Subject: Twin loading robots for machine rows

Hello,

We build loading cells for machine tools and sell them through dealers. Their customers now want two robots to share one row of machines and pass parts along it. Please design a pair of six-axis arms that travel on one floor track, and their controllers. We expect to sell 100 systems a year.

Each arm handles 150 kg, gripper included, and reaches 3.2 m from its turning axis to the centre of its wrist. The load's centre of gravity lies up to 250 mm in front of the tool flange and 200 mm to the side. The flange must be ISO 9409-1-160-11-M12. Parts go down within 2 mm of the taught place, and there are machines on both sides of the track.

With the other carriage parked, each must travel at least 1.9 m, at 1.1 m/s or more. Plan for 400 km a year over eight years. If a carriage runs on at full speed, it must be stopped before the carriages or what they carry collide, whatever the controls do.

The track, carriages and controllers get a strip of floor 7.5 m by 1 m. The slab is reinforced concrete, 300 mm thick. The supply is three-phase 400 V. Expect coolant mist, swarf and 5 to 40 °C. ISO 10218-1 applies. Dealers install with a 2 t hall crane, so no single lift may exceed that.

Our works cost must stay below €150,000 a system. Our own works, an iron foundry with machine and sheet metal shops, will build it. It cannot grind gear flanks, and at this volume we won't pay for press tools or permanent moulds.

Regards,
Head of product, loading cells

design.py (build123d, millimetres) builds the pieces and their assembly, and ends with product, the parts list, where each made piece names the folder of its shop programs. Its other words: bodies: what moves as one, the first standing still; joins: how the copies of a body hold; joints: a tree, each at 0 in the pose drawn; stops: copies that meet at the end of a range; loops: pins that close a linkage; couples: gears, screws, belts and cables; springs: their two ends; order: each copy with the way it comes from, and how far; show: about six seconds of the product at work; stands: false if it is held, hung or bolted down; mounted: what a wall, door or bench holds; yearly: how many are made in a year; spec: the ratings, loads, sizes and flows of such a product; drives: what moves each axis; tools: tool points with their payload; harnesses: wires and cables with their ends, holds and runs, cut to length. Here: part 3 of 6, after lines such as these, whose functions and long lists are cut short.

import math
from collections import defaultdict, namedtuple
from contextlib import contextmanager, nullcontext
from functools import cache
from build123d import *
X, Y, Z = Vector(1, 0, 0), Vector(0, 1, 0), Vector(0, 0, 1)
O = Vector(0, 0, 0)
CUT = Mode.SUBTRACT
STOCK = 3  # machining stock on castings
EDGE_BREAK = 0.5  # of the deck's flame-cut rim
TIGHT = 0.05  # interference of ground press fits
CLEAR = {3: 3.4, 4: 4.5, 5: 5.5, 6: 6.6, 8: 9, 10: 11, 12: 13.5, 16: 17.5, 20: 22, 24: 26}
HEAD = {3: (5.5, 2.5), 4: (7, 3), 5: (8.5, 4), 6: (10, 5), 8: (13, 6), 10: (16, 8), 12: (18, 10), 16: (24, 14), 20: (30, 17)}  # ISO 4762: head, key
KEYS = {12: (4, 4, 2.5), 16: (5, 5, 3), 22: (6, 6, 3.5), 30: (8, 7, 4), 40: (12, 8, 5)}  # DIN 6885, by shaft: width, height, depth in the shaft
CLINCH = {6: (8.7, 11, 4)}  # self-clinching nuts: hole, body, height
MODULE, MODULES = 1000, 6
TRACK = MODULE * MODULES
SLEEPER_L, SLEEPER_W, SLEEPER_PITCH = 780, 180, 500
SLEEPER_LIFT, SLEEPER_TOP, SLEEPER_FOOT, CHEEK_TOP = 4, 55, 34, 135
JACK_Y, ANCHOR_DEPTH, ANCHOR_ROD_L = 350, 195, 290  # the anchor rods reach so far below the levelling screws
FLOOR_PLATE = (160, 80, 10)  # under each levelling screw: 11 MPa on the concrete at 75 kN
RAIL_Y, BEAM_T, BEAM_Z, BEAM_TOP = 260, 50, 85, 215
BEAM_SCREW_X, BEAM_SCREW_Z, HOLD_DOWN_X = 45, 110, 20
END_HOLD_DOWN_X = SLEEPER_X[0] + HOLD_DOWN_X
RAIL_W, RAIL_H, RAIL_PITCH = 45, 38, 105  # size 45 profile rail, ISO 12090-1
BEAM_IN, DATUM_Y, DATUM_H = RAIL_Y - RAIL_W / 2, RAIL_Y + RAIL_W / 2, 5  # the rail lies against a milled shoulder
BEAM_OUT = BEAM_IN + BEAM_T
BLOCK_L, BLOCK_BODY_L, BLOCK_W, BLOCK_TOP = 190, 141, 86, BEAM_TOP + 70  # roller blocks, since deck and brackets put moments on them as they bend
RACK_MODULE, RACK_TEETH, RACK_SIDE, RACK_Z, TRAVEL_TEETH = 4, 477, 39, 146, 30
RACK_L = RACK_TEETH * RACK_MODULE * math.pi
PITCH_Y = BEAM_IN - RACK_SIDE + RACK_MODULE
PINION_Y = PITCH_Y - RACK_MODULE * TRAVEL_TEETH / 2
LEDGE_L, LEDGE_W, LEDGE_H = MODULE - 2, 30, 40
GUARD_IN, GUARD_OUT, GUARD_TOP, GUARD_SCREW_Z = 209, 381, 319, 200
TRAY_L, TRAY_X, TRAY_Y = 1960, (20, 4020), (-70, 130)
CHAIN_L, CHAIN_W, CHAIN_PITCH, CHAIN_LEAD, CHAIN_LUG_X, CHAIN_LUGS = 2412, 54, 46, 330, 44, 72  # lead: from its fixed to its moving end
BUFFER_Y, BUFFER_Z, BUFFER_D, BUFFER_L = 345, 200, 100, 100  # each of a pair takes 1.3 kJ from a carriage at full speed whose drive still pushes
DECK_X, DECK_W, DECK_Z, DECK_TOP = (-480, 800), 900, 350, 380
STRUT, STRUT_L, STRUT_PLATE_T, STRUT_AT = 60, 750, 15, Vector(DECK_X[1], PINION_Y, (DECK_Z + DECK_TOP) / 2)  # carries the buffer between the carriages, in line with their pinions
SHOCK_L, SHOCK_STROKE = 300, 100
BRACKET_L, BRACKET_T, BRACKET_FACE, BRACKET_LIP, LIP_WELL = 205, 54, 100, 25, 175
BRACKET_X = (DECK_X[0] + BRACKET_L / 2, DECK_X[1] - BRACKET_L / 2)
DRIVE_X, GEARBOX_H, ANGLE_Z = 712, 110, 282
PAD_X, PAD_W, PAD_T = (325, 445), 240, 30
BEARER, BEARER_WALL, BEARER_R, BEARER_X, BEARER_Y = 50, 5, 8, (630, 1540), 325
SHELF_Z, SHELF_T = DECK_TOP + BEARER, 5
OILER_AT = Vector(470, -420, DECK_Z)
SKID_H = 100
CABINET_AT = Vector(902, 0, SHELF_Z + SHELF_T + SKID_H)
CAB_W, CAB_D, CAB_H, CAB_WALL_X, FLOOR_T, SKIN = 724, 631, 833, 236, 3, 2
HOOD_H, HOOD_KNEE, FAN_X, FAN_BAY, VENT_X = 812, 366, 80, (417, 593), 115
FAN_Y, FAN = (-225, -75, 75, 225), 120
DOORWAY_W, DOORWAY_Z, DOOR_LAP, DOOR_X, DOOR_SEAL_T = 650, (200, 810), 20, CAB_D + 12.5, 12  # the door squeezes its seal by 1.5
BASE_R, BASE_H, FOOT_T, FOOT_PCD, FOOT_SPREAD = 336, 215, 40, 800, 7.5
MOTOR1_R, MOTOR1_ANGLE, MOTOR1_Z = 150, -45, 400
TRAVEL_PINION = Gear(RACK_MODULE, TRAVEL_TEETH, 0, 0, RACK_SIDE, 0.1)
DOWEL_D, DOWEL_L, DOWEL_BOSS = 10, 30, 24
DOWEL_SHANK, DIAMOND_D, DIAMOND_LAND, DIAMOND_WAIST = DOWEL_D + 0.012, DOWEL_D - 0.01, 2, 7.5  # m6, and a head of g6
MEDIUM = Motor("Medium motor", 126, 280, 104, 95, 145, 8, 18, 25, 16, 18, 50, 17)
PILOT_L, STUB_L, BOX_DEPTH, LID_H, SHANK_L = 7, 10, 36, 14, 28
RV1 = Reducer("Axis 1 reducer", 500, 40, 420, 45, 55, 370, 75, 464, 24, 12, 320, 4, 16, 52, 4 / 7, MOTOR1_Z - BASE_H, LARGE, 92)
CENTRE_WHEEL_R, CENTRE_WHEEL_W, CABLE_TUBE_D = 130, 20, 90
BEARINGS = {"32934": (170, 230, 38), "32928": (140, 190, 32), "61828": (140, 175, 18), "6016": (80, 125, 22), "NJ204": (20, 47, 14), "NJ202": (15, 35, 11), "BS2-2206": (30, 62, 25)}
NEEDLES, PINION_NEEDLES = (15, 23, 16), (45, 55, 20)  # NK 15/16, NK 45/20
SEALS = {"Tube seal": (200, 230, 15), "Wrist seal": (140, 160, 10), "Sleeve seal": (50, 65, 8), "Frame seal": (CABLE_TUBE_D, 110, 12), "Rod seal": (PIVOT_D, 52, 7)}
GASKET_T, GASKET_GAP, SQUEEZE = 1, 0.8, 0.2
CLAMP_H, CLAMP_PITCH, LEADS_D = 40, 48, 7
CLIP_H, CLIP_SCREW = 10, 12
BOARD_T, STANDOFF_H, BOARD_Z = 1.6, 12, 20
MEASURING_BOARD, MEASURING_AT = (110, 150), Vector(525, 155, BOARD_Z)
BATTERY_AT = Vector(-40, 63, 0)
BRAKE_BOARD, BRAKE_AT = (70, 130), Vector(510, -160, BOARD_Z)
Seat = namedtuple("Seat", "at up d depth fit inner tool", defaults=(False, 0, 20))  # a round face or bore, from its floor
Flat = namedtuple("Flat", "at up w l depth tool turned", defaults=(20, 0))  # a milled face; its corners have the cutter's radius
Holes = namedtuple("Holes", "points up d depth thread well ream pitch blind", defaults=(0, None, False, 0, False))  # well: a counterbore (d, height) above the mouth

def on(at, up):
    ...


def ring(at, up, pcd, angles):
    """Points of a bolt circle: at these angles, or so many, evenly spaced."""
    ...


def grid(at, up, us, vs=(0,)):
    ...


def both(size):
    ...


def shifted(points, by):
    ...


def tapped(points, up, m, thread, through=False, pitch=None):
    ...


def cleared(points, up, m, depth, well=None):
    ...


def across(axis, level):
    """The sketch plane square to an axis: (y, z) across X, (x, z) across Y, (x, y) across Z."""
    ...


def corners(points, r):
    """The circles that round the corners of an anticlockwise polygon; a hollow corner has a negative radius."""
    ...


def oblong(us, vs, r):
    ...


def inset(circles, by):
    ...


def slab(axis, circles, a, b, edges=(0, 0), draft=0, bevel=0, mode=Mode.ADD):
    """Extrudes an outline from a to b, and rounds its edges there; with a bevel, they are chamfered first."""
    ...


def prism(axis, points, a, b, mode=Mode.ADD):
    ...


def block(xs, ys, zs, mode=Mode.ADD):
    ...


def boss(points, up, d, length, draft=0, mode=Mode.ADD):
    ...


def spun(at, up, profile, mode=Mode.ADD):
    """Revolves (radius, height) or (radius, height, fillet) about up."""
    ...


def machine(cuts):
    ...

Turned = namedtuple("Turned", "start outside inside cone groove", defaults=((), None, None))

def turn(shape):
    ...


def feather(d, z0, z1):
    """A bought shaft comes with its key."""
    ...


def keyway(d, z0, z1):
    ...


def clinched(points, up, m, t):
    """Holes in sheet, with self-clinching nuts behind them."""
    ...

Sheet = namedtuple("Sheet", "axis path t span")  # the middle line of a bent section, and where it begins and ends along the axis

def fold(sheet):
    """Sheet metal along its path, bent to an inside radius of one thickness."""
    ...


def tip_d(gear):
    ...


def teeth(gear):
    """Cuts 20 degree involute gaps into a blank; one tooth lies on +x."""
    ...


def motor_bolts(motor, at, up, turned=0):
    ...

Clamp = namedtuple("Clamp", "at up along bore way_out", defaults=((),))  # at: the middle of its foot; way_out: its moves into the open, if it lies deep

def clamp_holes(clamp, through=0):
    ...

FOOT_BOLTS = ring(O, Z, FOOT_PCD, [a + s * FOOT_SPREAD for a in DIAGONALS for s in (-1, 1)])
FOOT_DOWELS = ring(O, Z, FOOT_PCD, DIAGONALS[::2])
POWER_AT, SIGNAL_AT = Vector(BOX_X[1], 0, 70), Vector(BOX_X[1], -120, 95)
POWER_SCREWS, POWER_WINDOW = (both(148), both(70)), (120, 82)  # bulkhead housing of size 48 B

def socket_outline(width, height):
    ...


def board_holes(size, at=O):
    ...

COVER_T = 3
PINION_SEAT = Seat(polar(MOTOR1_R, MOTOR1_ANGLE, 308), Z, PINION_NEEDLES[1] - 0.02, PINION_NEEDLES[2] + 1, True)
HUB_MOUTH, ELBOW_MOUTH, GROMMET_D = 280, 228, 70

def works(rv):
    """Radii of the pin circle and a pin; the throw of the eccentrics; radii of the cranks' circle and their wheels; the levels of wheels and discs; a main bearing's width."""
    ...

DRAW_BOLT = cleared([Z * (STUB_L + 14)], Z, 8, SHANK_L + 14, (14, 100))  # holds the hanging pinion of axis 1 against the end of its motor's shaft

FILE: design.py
@cache
def make_input_gear(rv):
    """About the motor's flange; its shank is keyed and pressed into the motor's shaft, which is backed at its rear end meanwhile."""
    w = works(rv)
    d, end = (2 * (MOTOR1_R - CENTRE_WHEEL_R), rv.gap - w.gears[1] - 1) if rv is RV1 else (2 * (w.crank_r - w.wheel_r), rv.gap + w.gears[1] - 0.5)
    race = MOTOR1_Z - PINION_SEAT.at.Z
    journal = ((rv.motor.shaft, race - PINION_NEEDLES[2] - 3), (PINION_NEEDLES[0], race + 3)) if rv is RV1 else ()  # hardened and ground; the teeth pass through its bearing
    with BuildPart() as gear:
        turn(Turned(STUB_L - SHANK_L, ((rv.motor.bore + 0.03, STUB_L), *journal, (d - 0.4, end))))
        feather(rv.motor.bore, STUB_L - SHANK_L + 4, STUB_L - 4)
        machine([DRAW_BOLT] if rv is RV1 else ())
    return gear.part


def make_centre_wheel():
    w = works(RV1)
    top = w.gears[1] + 1 + CENTRE_WHEEL_W
    with BuildPart() as wheel:
        turn(Turned(w.gears[0], ((2 * (w.crank_r - w.wheel_r) - 0.4, top - CENTRE_WHEEL_W), (2 * CENTRE_WHEEL_R - 0.4, top)), ((108.06, top),)))
    return wheel.part


# ---------------------------------------------------------------- standard parts

@cache
def make_bearing_ring(name, outer):
    """The inner ring carries the rolling elements, as a ridge that runs in the outer ring's groove."""
    bore, outside, width = BEARINGS[name]
    mean, wall = (bore + outside) / 4, (outside - bore) / 2
    land, crest, play = mean + wall * (0.15 if outer else -0.15), mean + wall * 0.3, 0.03 * outer
    seat = (outside if outer else bore) / 2
    with BuildPart() as race:
        spun(O, Z, [(seat, 0), (land, 0), (land, width / 4 - play), (crest + play, width / 4 - play), (crest + play, 0.75 * width + play), (land, 0.75 * width + play), (land, width), (seat, width)])
    return race.part


@cache
def make_roller_ring(name, outer):
    """An NJ bearing comes apart: the outer ring keeps the rollers, and the inner one has a single rib, toward +z."""
    bore, outside, width = BEARINGS[name]
    wall = (outside - bore) / 2
    race, rib, land, side = bore / 2 + 0.24 * wall, bore / 2 + 0.38 * wall, bore / 2 + 0.7 * wall, 0.18 * width
    with BuildPart() as part:
        if outer:
            spun(O, Z, [(outside / 2, 0), (land, 0), (land, side), (race + 0.02, side), (race + 0.02, width - side - 0.03), (land, width - side - 0.03), (land, width), (outside / 2, width)])
        else:
            spun(O, Z, [(bore / 2, 0), (race - 0.5, 0), (race, 1.5), (race, width - side), (rib, width - side), (rib, width), (bore / 2, width)])
    return part.part


@cache
def make_lip_seal(name):
    """Drawn free: its lip is tight on the shaft, its rim in the bore. It opens along +z, toward the oil."""
    bore, outside, width = (size + tight for size, tight in zip(SEALS[name], (-0.8, 0.4, 0)))
    with BuildPart() as seal:
        spun(O, Z, [(bore / 2 + 1, 0), (outside / 2, 0), (outside / 2, width), (outside / 2 - 2, width), (outside / 2 - 2, 2), (bore / 2 + 3, 2), (bore / 2 + 2.5, width - 1), (bore / 2, width - 1), (bore / 2, width - 3)])
    return seal.part


@cache
def make_o_ring(d, cord):
    with BuildPart() as seal:
        Torus(d / 2 - (0.5 - SQUEEZE) * cord, cord / 2)
    return seal.part


def make_key(d, slot):
    with BuildPart() as key:
        with BuildSketch(on(slot.at, X)):
            SlotOverall(slot.l, slot.w, 90)
        extrude(amount=KEYS[d][1])
    return key.part


@cache
def make_clinch_nut(m):
    hole, body, height = CLINCH[m]
    with BuildPart() as nut:
        spun(O, Z, [(m / 2, -0.9), (hole / 2, -0.9), (hole / 2, 0), (body / 2, 0), (body / 2, height), (m / 2, height)])
    return nut.part


@cache
def make_cap_screw(m, length):
    with BuildPart() as screw:
        spun(O, Z, [(0, -length), (m / 2, -length), (m / 2, 0), (HEAD[m][0] / 2, 0), (HEAD[m][0] / 2, m), (0, m)])
        with BuildSketch(Plane.XY.offset(m)):
            RegularPolygon(HEAD[m][1] / 2, 6, major_radius=False)
        extrude(amount=-0.55 * m, mode=CUT)
    return screw.part


@cache
def make_hexagon(flats, height, d=0, length=0, bore=0):
    """A bolt, nut, gland or plug: a hexagon on z = 0, its thread below."""
    with BuildPart() as part:
        with BuildSketch():
            RegularPolygon(flats / 2, 6, major_radius=False)
        extrude(amount=height)
        if length:
            boss(O, -Z, d, length)
        if bore:
            boss(Z * height, -Z, bore, height + length, mode=CUT)
    return part.part


def make_gland(gland, cable_d):
    return make_hexagon(gland[1], 14, gland[0], 6, cable_d)


def make_oil_plug():
    with BuildPart() as plug:
        turn(Turned(-9, ((16, 1),)))
        with BuildSketch(Plane.XY.offset(1)):
            RegularPolygon(4, 6, major_radius=False)
        extrude(amount=-5, mode=CUT)
    return plug.part


def make_brake_button():
    """Its plunger lies sunk in a collar, against a slip of the finger."""
    with BuildPart() as button:
        add(make_hexagon(22, 8, 16, 24))
        spun(Z * 8, Z, [(0, 0), (0, -2), (6.5, -2), (6.5, -5), (8, -5), (8, 0)], CUT)
    return button.part


def make_pin(d, length):
    with BuildPart() as pin:
        turn(Turned(0, ((d, length),)))
    return pin.part


def make_diamond_pin():
    """Its head is relieved along x, and bears on two lands."""
    land = (DIAMOND_LAND / 2, math.sqrt(DIAMOND_D ** 2 - DIAMOND_LAND ** 2) / 2)
    relief = [land, (land[0], DOWEL_D), (DOWEL_D, DOWEL_D)]
    with BuildPart() as pin:
        turn(Turned(0, ((DOWEL_SHANK, DOWEL_L / 2), (DIAMOND_D, DOWEL_L))))
        for s in (-1, 1):
            prism(Z, [(s * DIAMOND_WAIST / 2, 0), *((s * x, y) for x, y in relief), *((s * x, -y) for x, y in relief[::-1])], DOWEL_L / 2, DOWEL_L, CUT)
    return pin.part


def make_standoff():
    with BuildPart() as post:
        add(make_hexagon(5.5, STANDOFF_H, 3, 6))
        boss(Z * STANDOFF_H, -Z, 3, 8, mode=CUT)
    return post.part


@cache
def make_cable_clamp(bore):
    with BuildPart() as clamp:
        slab(Z, oblong(both(24), both(CLAMP_PITCH + 14), 6), 0, CLAMP_H)
        boss(Vector(-12, 0, CLAMP_H / 2), X, bore, 24, mode=CUT)
        boss(grid(O, Z, (0,), both(CLAMP_PITCH)), Z, CLEAR[6], CLAMP_H, mode=CUT)
    return clamp.part


@cache
def make_grommet(d):
    with BuildPart() as grommet:
        spun(O, Z, [(d / 2 - 4, -3, 2), (d / 2 + 5, -3), (d / 2 + 5, 0), (d / 2, 0), (d / 2, COVER_T), (d / 2 + 5, COVER_T), (d / 2 + 5, COVER_T + 3), (d / 2 - 4, COVER_T + 3, 2)])
    return grommet.part


def make_wall_grommet(bores):
    r = GROMMET_D / 2
    with BuildPart() as grommet:
        spun(O, Z, [(0, -3), (r + 5, -3), (r + 5, 0), (r, 0), (r, FLOOR_T), (r + 5, FLOOR_T), (r + 5, FLOOR_T + 3), (0, FLOOR_T + 3)])
        for y, bore in zip(both(WALL_PITCH), bores):
            boss(Vector(0, y, -3), Z, bore, FLOOR_T + 6, mode=CUT)
    return grommet.part


def make_cable_entry(bore, grip):
    r = GROMMET_D / 2
    with BuildPart() as entry:
        spun(O, Z, [(r - 4, -3), (r + 5, -3), (r + 5, 0), (r, 0), (r, FLOOR_T), (r + 5, FLOOR_T), (r + 5, grip + 6, 6), (bore / 2, grip + 6), (bore / 2, grip - 6), (r - 4, grip - 8)])
    return entry.part


SOCKET_HOLES = cleared(grid(POWER_AT + X * 5, X, *POWER_SCREWS), X, 6, 5)


def make_power_socket():
    with BuildPart() as socket:
        slab(X, socket_outline(165, 96), POWER_AT.X, POWER_AT.X + 5)
        slab(X, inset(socket_outline(*POWER_WINDOW), 2), POWER_AT.X - 12, POWER_AT.X + 22)
        machine([SOCKET_HOLES])
    return socket.part


def bare_board(size, holes=()):
    with BuildPart() as board:
        with BuildSketch():
            Rectangle(*size)
            with Locations(*board_holes(size), *holes):
                Circle(1.6, mode=CUT)
        extrude(amount=BOARD_T)
    return board.part


def make_measuring_board():
    return bare_board(MEASURING_BOARD, grid(BATTERY_AT, Z, (27.2,), (0, -15)))  # the battery holder is riveted on


def make_brake_board():
    return bare_board(BRAKE_BOARD)


# ---------------------------------------------------------------- track

CHEEK_T = 20
SLEEPER_HOLES = {s: cleared(grid((0, s * (BEAM_OUT + CHEEK_T), BEAM_SCREW_Z), Y * s, both(2 * BEAM_SCREW_X)), Y * s, 16, CHEEK_T) for s in (-1, 1)}
JACKS = tapped(grid(Z * SLEEPER_FOOT, Z, (0,), both(2 * JACK_Y)), Z, 36, SLEEPER_FOOT - SLEEPER_LIFT, True)
TRAY_SCREW_Y = 95
HOLD_DOWNS = cleared(grid(Z * (SLEEPER_TOP - 9), Z, both(2 * HOLD_DOWN_X), both(2 * RAIL_Y)), -Z, 16, BEAM_Z - SLEEPER_TOP + 9, (26, 3))  # they take the arms' uplift in tension
SLEEPER_CUTS = (
    *(Flat(Vector(0, s * (BEAM_OUT - 40), BEAM_Z), Z, SLEEPER_W + 24, 80, CHEEK_TOP - BEAM_Z + 1) for s in (-1, 1)),
    *SLEEPER_HOLES.values(), HOLD_DOWNS, JACKS, tapped([Vector(0, TRAY_SCREW_Y, SLEEPER_TOP)], Z, 6, 11, True),
)


def make_sleeper(cuts=SLEEPER_CUTS):
    half = [(SLEEPER_L / 2, SLEEPER_LIFT), (SLEEPER_L / 2, 40), (BEAM_OUT + CHEEK_T + 2, CHEEK_TOP), (BEAM_OUT - STOCK, CHEEK_TOP), (BEAM_OUT - STOCK, BEAM_Z + STOCK), (226, BEAM_Z + STOCK), (190, SLEEPER_TOP)]
    with BuildPart() as sleeper:
        slab(X, corners(half + [(-y, z) for y, z in half[::-1]], 4), *both(SLEEPER_W))
        for s in (-1, 1):
            slab(Z, oblong(both(SLEEPER_W - 36), sorted((s * (BEAM_OUT + CHEEK_T), s * 420)), 8), SLEEPER_FOOT, 150, (4, 0), mode=CUT)
        slab(Z, oblong(both(SLEEPER_W - 24), both(2 * BEAM_OUT), 12), 0, SLEEPER_TOP - 11, (0, 6), 2, mode=CUT)
        machine(cuts)
    return sleeper.part


def make_floor_plate():
    with BuildPart() as plate:
        slab(Z, oblong(*map(both, FLOOR_PLATE[:2]), 6), -FLOOR_PLATE[2], 0)
        boss(O, -Z, 22, FLOOR_PLATE[2], mode=CUT)
    return plate.part


RAIL_XS = [RAIL_PITCH * (k - 4.5) for k in range(10)]  # from a joint of the beams, which the rail bridges
LEDGE_XS, RACK_XS, GUARD_XS = (-400, -250, 0, 250, 400), [125 * (k - 3.5) for k in range(8)], (-440, 0, 440)
RAIL_SEAT = Flat(Vector(0, DATUM_Y - 35, BEAM_TOP), Z, MODULE + 30, 70, DATUM_H + 1)
END_SCREW_Y, END_SCREW_Z = 265, (134, 170)
SIDE_BEAM_CUTS = (
    RAIL_SEAT, tapped(grid((0, RAIL_Y, BEAM_TOP), Z, [x % MODULE - MODULE / 2 for x in RAIL_XS]), Z, 12, 22),
    tapped(grid((0, RAIL_Y, BEAM_Z), Z, (*both(2 * HOLD_DOWN_X), *both(MODULE - 2 * HOLD_DOWN_X), *both(MODULE - 2 * END_HOLD_DOWN_X))), -Z, 16, 24),
    tapped(grid((0, BEAM_OUT, BEAM_SCREW_Z), Y, (*both(2 * BEAM_SCREW_X), *both(MODULE - 2 * BEAM_SCREW_X))), Y, 16, 24),
    tapped(grid((0, BEAM_IN, RACK_Z - LEDGE_H / 2), -Y, LEDGE_XS), -Y, 12, 22),
    tapped(grid((0, BEAM_IN, GUARD_SCREW_Z), -Y, GUARD_XS), -Y, 6, 12),
    *(tapped([Vector(s * MODULE / 2, END_SCREW_Y, z) for z in END_SCREW_Z], X * s, 20, 42) for s in (-1, 1)),
)


def make_side_beam(cuts=SIDE_BEAM_CUTS):
    with BuildPart() as beam:
        block(both(MODULE), (BEAM_IN, BEAM_OUT), (BEAM_Z, BEAM_TOP + DATUM_H))
        machine(cuts)
    return beam.part


RACK_SCREW_Y = BEAM_IN - 14
LEDGE_HOLES = cleared(grid((0, BEAM_IN - LEDGE_W + 13, RACK_Z - LEDGE_H / 2), -Y, LEDGE_XS), -Y, 12, LEDGE_W - 13, (20, 13))
RACK_LEDGE_CUTS = (LEDGE_HOLES, tapped(grid((0, RACK_SCREW_Y, RACK_Z), Z, RACK_XS), Z, 10, 22))


def make_rack_ledge(cuts=RACK_LEDGE_CUTS):
    with BuildPart() as ledge:
        block(both(LEDGE_L), (BEAM_IN - LEDGE_W, BEAM_IN), (RACK_Z - LEDGE_H, RACK_Z))
        machine(cuts)
    return ledge.part


RACK_HOLES = Holes(grid((0, RACK_SCREW_Y, RACK_Z + RACK_SIDE - 11), Z, [MODULE * (k + 0.5) - TRACK / 2 + x for k in range(MODULES) for x in RACK_XS]), Z, 11, RACK_SIDE - 11, 0, (18, 11))


def make_rack():
    pitch, slope = math.pi * RACK_MODULE, math.tan(math.radians(20))
    flank = [(pitch / 4 - TRAVEL_PINION.backlash + h * slope, PITCH_Y + h) for h in (1.25 * RACK_MODULE, -RACK_MODULE)]
    tooth = [(-x, y) for x, y in flank] + flank[::-1]
    edge = [((k + 0.5) * pitch - RACK_L / 2 + x, y) for k in range(RACK_TEETH) for x, y in tooth]
    back = [(RACK_L / 2, flank[0][1]), (RACK_L / 2, BEAM_IN), (-RACK_L / 2, BEAM_IN), (-RACK_L / 2, flank[0][1])]
    with BuildPart() as rack:
        extrude(Face(Wire.make_polygon([(*p, RACK_Z) for p in edge + back])), RACK_SIDE, dir=Z)
        machine([RACK_HOLES])
    return rack.part


RAIL_HOLES = Holes(grid((0, RAIL_Y, BEAM_TOP + RAIL_H - 17), Z, RAIL_XS), Z, 14, RAIL_H - 17, 0, (20, 17))


def rail_section(play):
    side = [(RAIL_W / 2 + play, 0), (RAIL_W / 2 + play, 14), (17 + play, 19), (17 + play, 24), (RAIL_W / 2 + play, 30), (RAIL_W / 2 + play, RAIL_H + play)]
    return [(RAIL_Y + y, BEAM_TOP + z) for y, z in side + [(-y, z) for y, z in side[::-1]]]


def make_rail(start=-MODULE / 2):
    with BuildPart() as rail:
        prism(X, rail_section(0), start, MODULE / 2)
        machine([RAIL_HOLES])
    return rail.part


BLOCK_THREADS = tapped(grid((0, RAIL_Y, BLOCK_TOP), Z, (0, *both(80)), both(60)), Z, 10, 17, True)  # the narrow, high block of size 45, ISO 12090-1


def make_guide_block():
    with BuildPart() as runner:
        block(both(BLOCK_BODY_L), (RAIL_Y - BLOCK_W / 2, RAIL_Y + BLOCK_W / 2), (BEAM_TOP + 9.5, BLOCK_TOP))
        slab(X, oblong((RAIL_Y - 42, RAIL_Y + 42), (BEAM_TOP + 10, BLOCK_TOP - 2), 5), *both(BLOCK_L))  # end caps with wipers
        prism(X, rail_section(0.05), *both(BLOCK_L), CUT)
        machine([BLOCK_THREADS])
    return runner.part


SADDLE_TOP = GUARD_TOP - 6
BRACKET_HOLES = cleared(shifted(BLOCK_THREADS.points, Z * 16), Z, 10, 16, (18, SADDLE_TOP - BLOCK_TOP - 16))
BRACKET_THREADS = tapped(grid((0, (DECK_W - BRACKET_T) / 2, DECK_Z), Z, (*both(50), *both(150))), Z, 16, 33)

# A second row, from below, keeps the face shut to 10.6 kN m of roll under load and 4.5 under uplift; a stop brings 5.9 and 3.6
LIP_HOLES = cleared(grid((0, DECK_W / 2 - BRACKET_FACE + 18, DECK_Z - 12), -Z, (0, *both(110))), -Z, 12, 12)
SADDLE_SEAT_W, SADDLE_EDGE_Y = 102, RAIL_Y + BLOCK_W / 2 + 0.3  # the seat's edge locates the bracket on its block
BLOCK_BRACKET_CUTS = (Flat(Vector(0, SADDLE_EDGE_Y - SADDLE_SEAT_W / 2, BLOCK_TOP), -Z, BRACKET_L + 24, SADDLE_SEAT_W, STOCK + 1), Flat(Vector(0, (DECK_W - BRACKET_FACE) / 2, DECK_Z), Z, BRACKET_L + 24, BRACKET_FACE + 26, STOCK + 1),
                      BRACKET_HOLES, BRACKET_THREADS, LIP_HOLES._replace(points=shifted(LIP_HOLES.points, Z * LIP_HOLES.depth), up=Z))


def make_block_bracket(cuts=BLOCK_BRACKET_CUTS):
    """Reaches from the deck's corner round the lip of the rail guard to its guide block; its nose meets the buffer."""
    out = DECK_W / 2
    section = [(214, BLOCK_TOP - STOCK), (312, BLOCK_TOP - STOCK), (312, 165), (365, 165), (out, 230), (out, DECK_Z + STOCK), (out - BRACKET_FACE, DECK_Z + STOCK),
               (out - BRACKET_FACE, DECK_Z - BRACKET_LIP), (out - BRACKET_T, DECK_Z - BRACKET_LIP, 8), (out - BRACKET_T, 276, 8), (372, 276, 8), (372, SADDLE_TOP), (214, SADDLE_TOP)]
    with BuildPart() as bracket:
        slab(X, corners(section, 3), *both(BRACKET_L))
        slab(X, corners([(300, 187), (360, 187), (428, 239), (428, 256), (300, 256)], 6), *both(BRACKET_L - 44), (6, 6), mode=CUT)  # cored from the rail's side
        boss(LIP_HOLES.points, -Z, 22, LIP_WELL, mode=CUT)
        machine(cuts)
    return bracket.part


RAIL_GUARD = Sheet(X, [(BEAM_IN - 1, 188), (BEAM_IN - 1, 219), (GUARD_IN, 219), (GUARD_IN, GUARD_TOP), (GUARD_OUT, GUARD_TOP), (GUARD_OUT, 286)], 2, both(MODULE))  # flat on top, where the brackets pass
GUARD_HOLES = cleared(grid((0, BEAM_IN - 2, GUARD_SCREW_Z), -Y, GUARD_XS), -Y, 6, 2)
CHAIN_TRAY = Sheet(X, [(TRAY_Y[0], 96), (TRAY_Y[0], SLEEPER_TOP + 1.5), (TRAY_Y[1], SLEEPER_TOP + 1.5), (TRAY_Y[1], 96)], 3, both(TRAY_L))
TRAY_HOLES = cleared(grid((0, TRAY_SCREW_Y, SLEEPER_TOP + 3), Z, (0, *both(2 * SLEEPER_PITCH))), Z, 6, 3)
TRAY_CLAMPS = tuple(Clamp(Vector(x, 0, SLEEPER_TOP + 3), Z, X, 23) for x in both(TRAY_L - 220))
TRAY_NUTS = tuple(clinched(clamp_holes(clamp).points + grid(clamp.at, Z, [s * CHAIN_LUG_X], both(CHAIN_LUGS)), Z, 6, 3) for clamp, s in zip(TRAY_CLAMPS, (1, -1)))
TRAY_STUDS = Holes(tuple(clamp.at + Y * 70 for clamp in TRAY_CLAMPS), Z, 6, 3)  # for the track's earth
CHAIN_TRAY_CUTS = (*TRAY_NUTS, TRAY_STUDS)
ZERO_MARK = Sheet(X, [(1.5 - BEAM_IN, 106), (1.5 - BEAM_IN, 183), (-100, 183)], 3, (10 - MODULE / 2, 120 - MODULE / 2))
ZERO_MARK_HOLE = cleared([Vector(LEDGE_XS[0], 3 - BEAM_IN, RACK_Z - LEDGE_H / 2)], Y, 12, 3)


def make_zero_mark():
    """A carriage is calibrated by its distance from this tongue."""
    with BuildPart() as mark:
        fold(ZERO_MARK)
        slab(Z, oblong((42 - MODULE / 2, 0), (-165, 0), 6), 170, 200, mode=CUT)
        machine([ZERO_MARK_HOLE])
    return mark.part


def make_rail_guard():
    with BuildPart() as guard:
        fold(RAIL_GUARD)
        machine([GUARD_HOLES])
    return guard.part


def make_chain_tray(cuts=CHAIN_TRAY_CUTS):
    with BuildPart() as tray:
        fold(CHAIN_TRAY)
        machine([TRAY_HOLES, *cuts])
    return tray.part


CHAIN_H = DECK_Z - SLEEPER_TOP - 3
CHAIN_R = (CHAIN_H - CLAMP_H) / 2
CHAIN_TURN = (CHAIN_L - math.pi * CHAIN_R + CHAIN_LEAD) / 2
CHAIN_HOLES = tuple(cleared(grid(at + X * CHAIN_LUG_X + up * 5, up, (0,), both(CHAIN_LUGS)), up, 6, 5) for at, up in ((O, Z), (Vector(CHAIN_LEAD, 0, CHAIN_H), -Z)))


def make_energy_chain(moving):
    """From the tray's clamp toward the bend: the strand that lies in the tray, or the bend and the strand that go with the deck."""
    with BuildLine() as way:
        Line((24, 0, CLAMP_H / 2), (CHAIN_TURN, 0, CLAMP_H / 2))
        ThreePointArc(*((CHAIN_TURN + x * CHAIN_R, 0, CHAIN_H / 2 + z * CHAIN_R) for x, z in ((0, -1), (1, 0), (0, 1))))
        Line((CHAIN_TURN, 0, CHAIN_H - CLAMP_H / 2), (CHAIN_LEAD + 24, 0, CHAIN_H - CLAMP_H / 2))
    path = way.wire()
    links = round(path.length / CHAIN_PITCH)
    stations = [Plane(path @ (k / links), x_dir=Y, z_dir=path % (k / links)) for k in range(links)]
    with BuildPart() as chain:
        with BuildSketch(stations[0]):
            Rectangle(CHAIN_W, CLAMP_H)
            Rectangle(CHAIN_W - 16, CLAMP_H - 12, mode=CUT)
        sweep(path=path)
        with Locations(*stations[1:]):
            Box(CHAIN_W - 16, CLAMP_H + 4, 28, mode=CUT)
        for holes in CHAIN_HOLES:
            at = holes.points[0]
            block((at.X - 8, at.X + 8), both(CHAIN_LUGS + 16), (at.Z, at.Z - holes.up.Z * holes.depth))
        machine(CHAIN_HOLES)
        split(bisect_by=Plane.XY.offset(CLAMP_H + 14), keep=Keep.TOP if moving else Keep.BOTTOM)
    return chain.part


END_T = 40  # a buffer's 50 kN bend it with 175 MPa, and pull on each M20 12.9 with 112 of its 238 kN
BUFFER_PLATE_CUTS = (cleared([Vector(END_T / 2, END_SCREW_Y, z) for z in END_SCREW_Z], X, 20, END_T), tapped([Vector(END_T / 2, BUFFER_Y, BUFFER_Z)], X, 12, END_T, True))


def make_buffer_plate(cuts=BUFFER_PLATE_CUTS):
    with BuildPart() as plate:
        slab(X, [(BEAM_IN, BEAM_TOP - 8, 10), (BEAM_IN, BEAM_Z + 14, 10), (BEAM_OUT, BEAM_Z + 24, 20), (BUFFER_Y, BUFFER_Z, 34)], *both(END_T))
        machine(cuts)
    return plate.part


def make_buffer(d=BUFFER_D, length=BUFFER_L, m=12, through=0):
    with BuildPart() as buffer:
        spun(O, Z, [(0, -1.5 * m - through), (m / 2, -1.5 * m - through), (m / 2, 0), (d / 2, 0), (0.45 * d, length, d / 7), (0, length)])
    return buffer.part


# ---------------------------------------------------------------- carriage

GEARBOX, GEARBOX_PCD, NECK_D, OUTPUT_D = 126, 184, 100, 40
DRIVE_AT = Vector(DRIVE_X, PINION_Y, 0)
ANGLE_AT = Vector(480, PINION_Y, 0)
DECK_HOLES = cleared([Vector(x + p.X, s * p.Y, DECK_TOP) for x in BRACKET_X for s in (-1, 1) for p in BRACKET_THREADS.points], Z, 16, DECK_TOP - DECK_Z)
BEARER_XS, SKID_XS = (665, 770), (CABINET_AT.X + 290, CABINET_AT.X + 570)
DECK_CLAMPS = tuple(Clamp(Vector(x, y, DECK_Z), -Z, X, 23) for x, y in ((750, 0), (-260, 0), (-150, -165), (750, -165)))
ANGLE_SCREWS = grid(ANGLE_AT + Z * DECK_Z, Z, both(160), both(90))
OILER_SCREWS = grid(OILER_AT, Z, both(130))
NOZZLE_AT = Vector(590, PITCH_Y - 2.5, DECK_Z)
HOSE_CLIPS = grid((NOZZLE_AT.X, 0, DECK_Z), Z, (0,), (-270, -120))
HOSE_GROOVE = Flat(Vector(NOZZLE_AT.X, 10, DECK_Z + 9), -Z, 24, 220, 9)  # takes the oil hose over the energy chain
DECK_DRAINS = Holes(grid(Z * DECK_TOP, Z, (-200, 200, 540), both(360)), Z, 6, 30)  # they also hold it down on the mill
DECK_EYES = tapped([Vector(*p[::s], DECK_TOP) for p in ((150, -350), (210, -410)) for s in (1, -1)], Z, 16, DECK_TOP - DECK_Z, True)  # for lifting eyes
MESH_BLOCK, MESH_BLOCK_L, MESH_GAP, MESH_SCREW_Z, UPRIGHT_FLANGE = 20, 70, 6, 8, 156  # its screw pushes the gearbox toward the rack until the pinion has its play, and backs it there
MESH_BLOCK_CUTS = (cleared(grid((0, -MESH_BLOCK / 2, MESH_BLOCK), Z, both(44)), Z, 8, MESH_BLOCK), tapped([Z * MESH_SCREW_Z], Y, 8, MESH_BLOCK, True))
MESH_SEATS = {False: Plane(DRIVE_AT + Vector(0, -UPRIGHT_FLANGE / 2 - MESH_GAP, DECK_TOP), x_dir=X, z_dir=Z), True: Plane(ANGLE_AT + Vector(0, -GEARBOX / 2 - MESH_GAP, DECK_Z), x_dir=-X, z_dir=-Z)}
STRUT_HOLES = cleared(grid(X * STRUT_PLATE_T, X, both(92)), X, 16, STRUT_PLATE_T)
DECK_CUTS = (
    Seat(DRIVE_AT + Z * (DECK_Z - 0.5), Z, NECK_D + 2, 30.5, True), DECK_HOLES,
    tapped([Vector(x + p.X, s * p.Y, DECK_Z) for x in BRACKET_X for s in (-1, 1) for p in LIP_HOLES.points], -Z, 12, 17),
    *(tapped([seat.from_local_coords(p - Z * MESH_BLOCK) for p in MESH_BLOCK_CUTS[0].points], seat.z_dir, 8, 13) for seat in MESH_SEATS.values()),
    tapped(shifted(STRUT_HOLES.points, STRUT_AT - X * STRUT_PLATE_T), X, 16, 28),
    HOSE_GROOVE, tapped(shifted(HOSE_CLIPS, X * CLIP_SCREW), -Z, 4, 8), tapped([NOZZLE_AT], -Z, 8, 12),
    tapped(shifted(FOOT_BOLTS, Z * DECK_TOP), Z, 24, 30, True), Holes(shifted(FOOT_DOWELS, Z * DECK_TOP), Z, 15.98, 30, ream=True),
    tapped(grid(Z * DECK_TOP, Z, BEARER_XS, both(2 * BEARER_Y)) + ring(DRIVE_AT + Z * DECK_TOP, Z, GEARBOX_PCD, 4), Z, 12, 30, True),
    tapped(ANGLE_SCREWS, -Z, 12, 30, True), tapped(OILER_SCREWS, -Z, 6, 12), *map(clamp_holes, DECK_CLAMPS),
    tapped(grid(Z * DECK_Z, Z, (DECK_CLAMPS[0].at.X - CHAIN_LUG_X, DECK_CLAMPS[1].at.X + CHAIN_LUG_X), both(CHAIN_LUGS)), -Z, 6, 12),
    DECK_EYES, DECK_DRAINS,
)


def make_deck(cuts=DECK_CUTS):
    with BuildPart() as deck:
        slab(Z, oblong(DECK_X, both(DECK_W), 4), DECK_Z, DECK_TOP)
        if cuts:
            chamfer(deck.faces().filter_by(Plane.XY).edges(), EDGE_BREAK)
        boss(DRIVE_AT + Z * DECK_Z, Z, NECK_D - 8, 40, mode=CUT)
        machine(cuts)
    return deck.part


def make_mesh_block(cuts=MESH_BLOCK_CUTS):
    with BuildPart() as bar:
        block(both(MESH_BLOCK_L), (-MESH_BLOCK, 0), (0, MESH_BLOCK))
        machine(cuts)
    return bar.part


def make_strut():
    section = oblong(both(STRUT), both(STRUT), BEARER_R)
    with BuildPart() as strut:
        slab(X, section, 0, STRUT_L)
        slab(X, inset(section, BEARER_WALL), 0, STRUT_L, mode=CUT)
    return strut.part


STRUT_FLANGE = oblong(both(136), both(76), 8)
SHOCK_THREADS = tapped(shifted(STRUT_HOLES.points, X * -STRUT_PLATE_T), -X, 16, 20, True)


def make_strut_plate(cuts=(STRUT_HOLES,)):
    with BuildPart() as plate:
        slab(X, STRUT_FLANGE, 0, STRUT_PLATE_T)
        machine(cuts)
    return plate.part


def make_shock_body():
    with BuildPart() as body:
        slab(X, STRUT_FLANGE, 0, SHOCK_THREADS.depth)
        spun(O, X, [(0, 0), (32, 0), (32, SHOCK_L - SHOCK_STROKE - 16, 3), (12.53, SHOCK_L - SHOCK_STROKE - 16), (12.53, 30), (0, 30)])
        machine([SHOCK_THREADS])
    return body.part


def make_shock_plunger():
    with BuildPart() as plunger:
        spun(O, X, [(0, 30 + SHOCK_STROKE), (12.5, 30 + SHOCK_STROKE), (12.5, SHOCK_L - 16), (24, SHOCK_L - 16), (24, SHOCK_L, 3), (0, SHOCK_L)])
    return plunger.part


FOOT_PAD_CUTS = (cleared(ring(Z * PAD_T, Z, FOOT_PCD, (-FOOT_SPREAD, FOOT_SPREAD)), Z, 24, PAD_T), Holes(ring(Z * PAD_T, Z, FOOT_PCD, [0]), Z, 17, PAD_T))


def make_foot_pad(cuts=FOOT_PAD_CUTS):
    with BuildPart() as pad:
        block(PAD_X, both(PAD_W), (0, PAD_T))
        machine(cuts)
    return pad.part


BEARER_CUTS = (  # each screw clamps one wall, and its head passes through the other
    cleared(grid(Z * DECK_TOP, Z, BEARER_XS), -Z, 12, BEARER_WALL), Holes(grid(Z * SHELF_Z, Z, BEARER_XS), Z, 20, BEARER_WALL),
    cleared(grid(Z * SHELF_Z, Z, SKID_XS), Z, 10, BEARER_WALL), Holes(grid(Z * DECK_TOP, Z, SKID_XS), -Z, 18, BEARER_WALL),
)


def make_bearer(cuts=BEARER_CUTS):
    section = oblong(both(BEARER), (DECK_TOP, SHELF_Z), BEARER_R)
    with BuildPart() as bearer:
        slab(X, section, *BEARER_X)
        slab(X, inset(section, BEARER_WALL), *BEARER_X, mode=CUT)
        machine(cuts)
    return bearer.part


def make_shelf():
    with BuildPart() as shelf:
        slab(Z, oblong((CABINET_AT.X, BEARER_X[1]), both(CAB_W), 5), SHELF_Z, SHELF_Z + SHELF_T)
        machine([cleared(grid(Z * (SHELF_Z + SHELF_T), Z, SKID_XS, both(2 * BEARER_Y)), Z, 10, SHELF_T)])
    return shelf.part


PINION_THREAD, END_WASHER_T = tapped([Z * (RACK_Z + 1)], -Z, 16, 26), 8
TRAVEL_BLANK = Turned(0, ((tip_d(TRAVEL_PINION), RACK_SIDE),), ((OUTPUT_D - TIGHT, RACK_SIDE),))


def make_travel_pinion():
    with BuildPart() as pinion:
        turn(TRAVEL_BLANK)
        keyway(OUTPUT_D, 0, RACK_SIDE)
        teeth(TRAVEL_PINION)
    return pinion.part


GEARBOX_RATIO = 16
UPRIGHT_MOTOR = Plane(Z * (DECK_TOP + GEARBOX_H), x_dir=Y, z_dir=-Z)
LYING_MOTOR = Plane((-130, 0, ANGLE_Z), x_dir=Y, z_dir=X)
GEARBOX_HOLES = {False: cleared(ring(Z * (DECK_TOP + 14), Z, GEARBOX_PCD, 4), Z, 12, 14), True: cleared(shifted(ANGLE_SCREWS, Z * -14 - ANGLE_AT), -Z, 12, 14)}


def gearbox_threads(angled):
    flange = LYING_MOTOR if angled else UPRIGHT_MOTOR
    return (tapped(motor_bolts(MEDIUM, flange.origin, -flange.z_dir), -flange.z_dir, 8, 16, True),)


def make_gearbox(angled):
    flange, nose = LYING_MOTOR if angled else UPRIGHT_MOTOR, RACK_Z + RACK_SIDE + 16
    with BuildPart() as box:
        if angled:
            slab(Z, oblong(both(GEARBOX), both(GEARBOX), 12), ANGLE_Z - 60, DECK_Z)
            slab(Z, oblong(both(190), both(GEARBOX), 12), DECK_Z - 14, DECK_Z)
            boss(Z * ANGLE_Z, -X, 64, 114)
            slab(X, oblong(both(GEARBOX), (ANGLE_Z - 63, ANGLE_Z + 63), 14), flange.origin.X, flange.origin.X + 30)
        else:
            slab(Z, oblong(both(UPRIGHT_FLANGE), both(UPRIGHT_FLANGE), 12), DECK_TOP, DECK_TOP + 14)
            boss(Z * DECK_TOP, Z, 142, GEARBOX_H - 50)
            slab(Z, oblong(both(142), both(142), 44), DECK_TOP + GEARBOX_H - 60, DECK_TOP + GEARBOX_H)
        boss(Z * nose, Z, NECK_D, (ANGLE_Z if angled else DECK_TOP) - nose)
        spun(Z * nose, Z, [(0, 0), (25.03, 0), (25.03, 19.9), (36, 19.9), (36, 40.1), (0, 40.1)], CUT)
        spun(flange.origin, flange.z_dir, [(0, 0), (MEDIUM.pilot / 2 + 0.02, 0), (MEDIUM.pilot / 2 + 0.02, 12), (10.03, 12), (10.03, 91), (0, 91)], CUT)
        if not angled:
            boss(Z * nose, Z, 20.06, 300, mode=CUT)
        else:
            boss(Z * nose, Z, 42, ANGLE_Z - nose + 14, mode=CUT)
            boss(Z * ANGLE_Z, -X, 20.06, 60, mode=CUT)
        machine([GEARBOX_HOLES[angled], *gearbox_threads(angled)])
    return box.part


def make_gearbox_output(angled):
    top = RACK_Z + RACK_SIDE
    with BuildPart() as shaft:
        turn(Turned(RACK_Z + 1, ((OUTPUT_D, top), (50, top + 36), (70, top + 56), *([(40, ANGLE_Z + 12)] if angled else []))))
        feather(OUTPUT_D, RACK_Z + 4, top - 3)
        machine([PINION_THREAD])
    return shaft.part


def make_gearbox_input(angled):
    end = -LYING_MOTOR.origin.X - 20.5 if angled else UPRIGHT_MOTOR.origin.Z - RACK_Z - RACK_SIDE - 56.5
    with BuildPart() as shaft:
        turn(Turned(STUB_L - SHANK_L, ((MEDIUM.bore + 0.03, STUB_L), (20, end))))
        feather(MEDIUM.bore, STUB_L - SHANK_L + 4, STUB_L - 4)
    return shaft.part


OILER_HOLES = cleared(shifted(OILER_SCREWS, Z * -6), -Z, 6, 6)


def make_oiler():
    with BuildPart() as oiler:
        x, y, z = OILER_AT
        slab(Z, oblong((x - 75, x + 75), (y - 26, y + 26), 6), z - 6, z)
        slab(Y, oblong((x - 54, x + 54), (z - 90, z - 2), 10), y - 24, y + 24, (4, 4))
        boss(grid((x, y - 24, z - 48), -Y, both(50)), -Y, 34, 5)
        machine([OILER_HOLES])
    return oiler.part


def make_drip_nozzle():
    """Hangs over the rack's teeth."""
    with BuildPart() as nozzle:
        add(make_hexagon(14, 20, 8, 10))
        boss(O, Z, 8, DECK_Z - RACK_Z - RACK_SIDE - 4)
        boss(Z * 10, Z, 4, DECK_Z, mode=CUT)
    return nozzle.part


def make_clip(bore):
    with BuildPart() as clip:
        slab(Z, oblong((-7, CLIP_SCREW + 6), both(10), 3), 0, CLIP_H)
        boss(Vector(0, -5, CLIP_H / 2), Y, bore, 10, mode=CUT)
        boss(X * CLIP_SCREW, Z, CLEAR[4], CLIP_H, mode=CUT)
    return clip.part


# ---------------------------------------------------------------- controller cabinet

SKID_T = 4
SKID = Sheet(X, [(-34, SKID_T / 2 - SKID_H), (35, SKID_T / 2 - SKID_H), (35, -SKID_T / 2), (-34, -SKID_T / 2)], SKID_T, both(CAB_D))
SKID_STATIONS = [s * (x - CABINET_AT.X - CAB_D / 2) for x in SKID_XS for s in (-1, 1)]


def make_skid():
    with BuildPart() as skid:
        fold(SKID)
        machine([cleared(grid(Z * (SKID_T - SKID_H), Z, SKID_STATIONS), Z, 10, SKID_T)])
    return skid.part


# Bought units in the cabinet: the middle of the foot, the way it faces, width, length and height
Unit = namedtuple("Unit", "at up size kg")
WALL_IN = CAB_WALL_X + FLOOR_T
UNITS = {
    "Drive unit": Unit(Vector(WALL_IN, 0, 500), X, (600, 220, 220), 24),
    "Computer": Unit(Vector(WALL_IN, -170, 730), X, (300, 110, 200), 6),
    "Power supply": Unit(Vector(WALL_IN, 200, 730), X, (140, 110, 130), 2),
    "Contactor unit": Unit(Vector(WALL_IN, 230, 230), X, (140, 90, 110), 3),
    "Mains terminals": Unit(Vector(WALL_IN, 0, 217), X, (80, 84, 70), 0.6),
    "Braking resistor": Unit(Vector(CAB_WALL_X, -170, 730), -X, (360, 62, 70), 3),  # in the fans' outgoing air; a driver reaches its screws through the vent slots
    "Transformer": Unit(Vector(120, 0, FLOOR_T), Z, (170, 440, 260), 48),
}
ENTRIES = {"power": Vector(330, 0, 0), "signal": Vector(500, -120, 0), "mains": Vector(420, 110, 0), "travel": Vector(330, -220, 0)}
ENTRY_SIZES = {"power": (25, 64), "signal": (6, 20), "mains": (23, 20), "travel": (16, 20)}  # bore, and the height at which it grips
WALL_PORTS = {"Lower wall grommet": (Vector(CAB_WALL_X, 120, 130), (13, 13)), "Upper wall grommet": (Vector(CAB_WALL_X, 315, 672), (13, 6)),
              "Middle wall grommet": (Vector(CAB_WALL_X, 75, 705), (5, 8.5))}  # and their two bores
WALL_PITCH = 24
FINS, FIN_PITCH, FIN_T, FIN_H, FIN_L = 55, 10, 2, 150, 40  # the drive's heat sink, which stands through the wall
HOOD_IN = CAB_W / 2 - SKIN


def unit_holes(unit):
    return cleared(grid(unit.at + unit.up * 4, unit.up, both(unit.size[0] - 30), both(unit.size[1] + 18)), unit.up, 6, 4)


def unit_nuts(names):
    return tuple(clinched(shifted(unit_holes(u).points, u.up * -4), u.up, 6, FLOOR_T) for u in map(UNITS.get, names))


def make_unit(name):
    unit = UNITS[name]
    w, l, h = unit.size
    with BuildPart() as case:
        with BuildSketch(on(unit.at, unit.up)):
            Rectangle(w, l + 36)
        extrude(amount=4)
        with BuildSketch(on(unit.at, unit.up)):
            RectangleRounded(w, l, 4)
        extrude(amount=h)
        if name == "Drive unit":
            with BuildSketch(on(unit.at, -unit.up)), GridLocations(FIN_PITCH, 0, FINS, 1):
                Rectangle(FIN_T, FIN_H)
            extrude(amount=FIN_L)
        machine([unit_holes(unit)])
    return case.part


EARTH_STUDS = {  # one for each wire
    "wall": Holes((Vector(WALL_IN, -110, 300),), X, 6, FLOOR_T), "door": Holes((Vector(DOOR_X - SKIN, 280, 420),), -X, 6, SKIN), "rear floor": Holes((Vector(110, -300, FLOOR_T),), Z, 6, FLOOR_T),
    "front": Holes((Vector(CAB_D - SKIN, 280, 150),), -X, 6, SKIN), "hood": Holes((Vector(SKIN, -300, 120),), X, 6, SKIN),
}
CABINET_FLOOR_CUTS = (*unit_nuts(["Transformer"]), EARTH_STUDS["rear floor"])
CABINET_WALL_CUTS = (*unit_nuts(list(UNITS)[:-1]), EARTH_STUDS["wall"])


def make_cabinet_floor(cuts=CABINET_FLOOR_CUTS):
    with BuildPart() as floor:
        block((0, CAB_D - SKIN), both(CAB_W), (0, FLOOR_T))
        boss(ENTRIES.values(), Z, GROMMET_D, FLOOR_T, mode=CUT)
        with BuildSketch(), Locations((UNITS["Transformer"].at.X, 0)):  # a third of the fans' air leaves round the transformer
            with GridLocations(194, 90, 2, 6):
                Rectangle(10, 80)
            with GridLocations(18, 524, 9, 2):
                Rectangle(10, 42)
        extrude(amount=FLOOR_T, mode=CUT)
        machine(cuts)
    return floor.part


def make_cabinet_wall(cuts=CABINET_WALL_CUTS):
    with BuildPart() as wall:
        block((CAB_WALL_X, WALL_IN), both(2 * HOOD_IN), (FLOOR_T, CAB_H - SKIN))
        boss([at for at, _ in WALL_PORTS.values()], X, GROMMET_D, FLOOR_T, mode=CUT)
        slab(X, oblong(both(560), (420, 580), 8), CAB_WALL_X, WALL_IN, mode=CUT)  # the fans blow on the drive's heat sink
        machine(cuts)
    return wall.part


SIDE_H = CAB_H - SKIN - FLOOR_T
CABINET_SIDE = Sheet(Z, [(CAB_WALL_X - 6, CAB_W / 2 - 1), (CAB_D - 3, CAB_W / 2 - 1), (CAB_D - 3, CAB_W / 2 - 36)], SKIN, both(SIDE_H))
ROOF_L = CAB_D - SKIN - CAB_WALL_X + 6
LIFTING_RAIL = Sheet(X, [(CAB_W / 2 - 44, CAB_H + 1.5), (CAB_W / 2 - 6, CAB_H + 1.5), (CAB_W / 2 - 6, CAB_H + 37)], FLOOR_T, both(ROOF_L))


def make_cabinet_side():
    with BuildPart() as side:
        fold(CABINET_SIDE)
    return side.part


def make_cabinet_roof():
    with BuildPart() as roof:
        block(both(ROOF_L), both(CAB_W), (CAB_H - SKIN, CAB_H))
    return roof.part


def make_lifting_rail():
    with BuildPart() as rail:
        fold(LIFTING_RAIL)
        for s in (-1, 1):
            prism(Y, [(s * ROOF_L / 2, CAB_H + 16), (s * ROOF_L / 2, CAB_H + 37), (s * (ROOF_L / 2 - 21), CAB_H + 37)], 0, CAB_W, CUT)
        boss(grid((0, 0, CAB_H + 22), Y, both(ROOF_L - 100)), Y, 14, CAB_W, mode=CUT)
    return rail.part


VENT_PANEL = Sheet(Y, [(CAB_WALL_X, HOOD_H - 1), (FAN_X + 1, HOOD_H - 1), (FAN_X + 1, FAN_BAY[1] + 43), (VENT_X + 24, FAN_BAY[1] + 43)], SKIN, both(2 * HOOD_IN))
HOOD = Sheet(Y, [(1, FLOOR_T), (1, HOOD_KNEE), (FAN_X + 1, FAN_BAY[0]), (FAN_X + 1, FAN_BAY[1]), (VENT_X + 20, FAN_BAY[1]), (VENT_X + 20, FAN_BAY[1] + 40)], SKIN, both(2 * HOOD_IN))
FANS = [Vector(FAN_X + SKIN, y, sum(FAN_BAY) / 2) for y in FAN_Y]
FAN_THREADS = tapped(ring(O, -X, 148, (45, 225)), -X, 4, 10, True)
FAN_HOLES = cleared([at + p - X * SKIN for at in FANS for p in FAN_THREADS.points], -X, 4, SKIN)


POST, POST_Z = 16, (20, 350)
HOOD_HOLES = cleared(grid((0, 0, sum(POST_Z) / 2), -X, both(2 * HOOD_IN - POST), both(280)), -X, 4, SKIN)
HOOD_POST_CUTS = (tapped(grid((SKIN, 0, sum(POST_Z) / 2), -X, (0,), both(280)), -X, 4, POST, True),)


def make_hood_post(cuts=HOOD_POST_CUTS):
    with BuildPart() as post:
        block((SKIN, SKIN + POST), both(POST), POST_Z)
        machine(cuts)
    return post.part


def make_vent_panel():
    with BuildPart() as panel:
        fold(VENT_PANEL)
        with BuildSketch(across(X, FAN_X)):
            for y, width in ((-322, 50), (40, 124), (322, 50)):
                with Locations((y, 722)), GridLocations(0, 16, 1, 9):
                    Rectangle(width, 10)
        extrude(amount=SKIN, mode=CUT)
    return panel.part


def make_hood(cuts=(EARTH_STUDS["hood"],)):
    with BuildPart() as hood:
        fold(HOOD)
        with BuildSketch(*[on(at, -X) for at in FANS]):
            Circle(FAN / 2 - 3)
            with GridLocations(0, 14, 1, 7):
                Rectangle(FAN, 4, mode=CUT)
        extrude(amount=SKIN, mode=CUT)
        with BuildSketch(across(X, VENT_X + 19)), Locations((0, FAN_BAY[1] + 22)), GridLocations(84, 0, 8, 1):  # the recess lets air out, and no finger in
            Rectangle(74, 10)
        extrude(amount=SKIN, mode=CUT)
        machine([FAN_HOLES, HOOD_HOLES, *cuts])
    return hood.part


def make_hood_cheek():
    with BuildPart() as cheek:
        prism(Y, [(0, FLOOR_T), (CAB_WALL_X - 6, FLOOR_T), (CAB_WALL_X - 6, HOOD_H), (FAN_X, HOOD_H), (FAN_X, FAN_BAY[0] + 1), (0, HOOD_KNEE + 1)], *both(SKIN))
        boss(grid((160, -SKIN, FAN_BAY[1] - 22), Y, both(76)), Y, 11, 2 * SKIN, mode=CUT)
    return cheek.part


CONTROLS = {name: Vector(CAB_D, y, 105) for name, y in (("Main switch", 200), ("Stop button", 110), ("Release switch", 30))}  # 22.5 mm holes, IEC 60947-5-1
CONTACTS, BARREL_L = {**dict.fromkeys(CONTROLS, (30, 40, 36)), "Main switch": (54, 48, 50)}, 14  # the blocks behind them
SERVICE_AT = Vector(CAB_D, -290, 105)
SERVICE_PORTS = grid(SERVICE_AT, X, (0,), both(44))  # data below, supply and safety contacts above
SERVICE_THREADS = tapped(grid(SERVICE_AT, -X, (0,), both(110)), -X, 4, 10, True)
SERVICE_HOLES = cleared(shifted(SERVICE_THREADS.points, X * -SKIN), -X, 4, SKIN)


DOORWAY, DOOR_Y = oblong(both(DOORWAY_W), DOORWAY_Z, 6), DOORWAY_W / 2 + DOOR_LAP
DOOR = Sheet(Z, [(CAB_D + 1, 1 - DOOR_Y), (DOOR_X - 1, 1 - DOOR_Y), (DOOR_X - 1, DOOR_Y - 1), (CAB_D + 1, DOOR_Y - 1)], SKIN, (DOORWAY_Z[0] - DOOR_LAP, DOORWAY_Z[1] + DOOR_LAP))
HINGE_R, HINGE_L, HINGE_PIN_D, HINGE_PLAY, DOOR_SWING = 8, 40, 8, 0.3, 120
HINGES = [Vector(CAB_D + HINGE_R, DOOR_Y + HINGE_R, sum(DOORWAY_Z) / 2 + z) for z in both(460)]
LOCK_AT = Vector(DOOR_X, 28 - DOORWAY_W / 2, sum(DOORWAY_Z) / 2)


def make_front_panel(cuts=(EARTH_STUDS["front"],)):
    """Welded in. The controls stay on its sill, so that only an earth wire goes to the door."""
    with BuildPart() as panel:
        block((CAB_D - SKIN, CAB_D), both(CAB_W), (0, CAB_H))
        slab(X, DOORWAY, CAB_D - SKIN, CAB_D, mode=CUT)
        boss([*CONTROLS.values(), *SERVICE_PORTS], -X, 22.5, SKIN, mode=CUT)
        machine([SERVICE_HOLES, *cuts])
    return panel.part


def make_door(cuts=(EARTH_STUDS["door"],)):
    with BuildPart() as door:
        fold(DOOR)
        boss(LOCK_AT, -X, 22.5, SKIN, mode=CUT)
        machine(cuts)
    return door.part


def make_door_seal():
    with BuildPart() as seal:
        slab(X, inset(DOORWAY, -15), DOOR_X - SKIN, DOOR_X - SKIN - DOOR_SEAL_T)
        slab(X, inset(DOORWAY, -3), DOOR_X, CAB_D - SKIN, mode=CUT)
    return seal.part


def make_knuckle(moving):
    """The fixed knuckle grips the pin, and its tab stops the open door."""
    with BuildPart() as knuckle:
        Cylinder(HINGE_R - 1, HINGE_L)
        if moving:
            block((-6, 0), (-HINGE_R, 0), both(HINGE_L))
        else:
            block((-HINGE_R, 0), both(6), both(HINGE_L))
            with Locations(Rot(0, 0, DOOR_SWING)):
                block((DOOR_X - CAB_D - HINGE_R, 11), (-24, 2), both(HINGE_L))
        Cylinder((HINGE_PIN_D + (0.1 if moving else -0.02)) / 2, HINGE_L, mode=CUT)
    return knuckle.part


def make_lock_barrel():
    with BuildPart() as barrel:
        spun(O, Z, [(6.03, -BARREL_L), (11, -BARREL_L), (11, 0), (14, 0), (13, 5), (6.03, 5)])
    return barrel.part


def make_lock_cam():
    """Its tongue lies behind the front panel and the side's flange; its ramps draw the door onto the seal."""
    grip = DOOR_X - CAB_D + 2 * SKIN
    with BuildPart() as cam:
        boss(Z * 4, -Z, 12, grip + 4)
        slab(Z, [(0, 0, 10), (-36, 0, 8)], -grip, -grip - 4)
        for s in (-1, 1):
            prism(X, [(2 * s, -grip), (10 * s, -grip), (10 * s, -grip - 3)], -12, -45, CUT)
        block(both(2), both(8), (-4, 4), CUT)
    return cam.part


def make_fan():
    with BuildPart() as fan:
        slab(X, oblong(both(FAN), both(FAN), 6), 0, 38)
        with BuildSketch(Plane.YZ):
            Circle(FAN / 2 - 3)
            Circle(22, mode=CUT)
            with PolarLocations(38, 7):
                Rectangle(50, 16, rotation=25, mode=CUT)
        extrude(amount=38, mode=CUT)
        machine([FAN_THREADS])
    return fan.part


def make_control(knob_d):
    """A panel switch: knob in front of z = 0, threaded barrel and the bayonet for its contacts behind."""
    with BuildPart() as control:
        spun(O, Z, [(0, -BARREL_L - 8), (10, -BARREL_L - 8), (10, -BARREL_L), (11, -BARREL_L), (11, 0), (15, 0), (15, 14), (knob_d / 2, 14), (knob_d / 2, 30, 6), (0, 30)])
    return control.part


def make_contacts(name):
    w, l, h = CONTACTS[name]
    with BuildPart() as contacts:
        slab(Z, oblong(both(w), both(l), 3), -BARREL_L - h, -BARREL_L)
        boss(Z * -BARREL_L, -Z, 20, 8, mode=CUT)
    return contacts.part


def make_service_socket():
    with BuildPart() as socket:
        slab(X, oblong((SERVICE_AT.Y - 40, SERVICE_AT.Y + 40), (SERVICE_AT.Z - 72, SERVICE_AT.Z + 72), 8), CAB_D, CAB_D + 96, (0, 5))
        machine([SERVICE_THREADS])
    return socket.part


# ---------------------------------------------------------------- list of pieces

WHITE, BLUE, LILAC, GREY, BLACK = "#e2e2de paint", "#4a72c8 paint", "#d5daf5 paint", "#adafab paint", "#262626 paint"
IRON, ALUMINIUM, MILD, SHEET, C45, GEAR_STEEL = "ductile iron", "aluminium A356", "mild steel S235", "steel DC01", "steel C45", "case-hardening steel 16MnCr5"
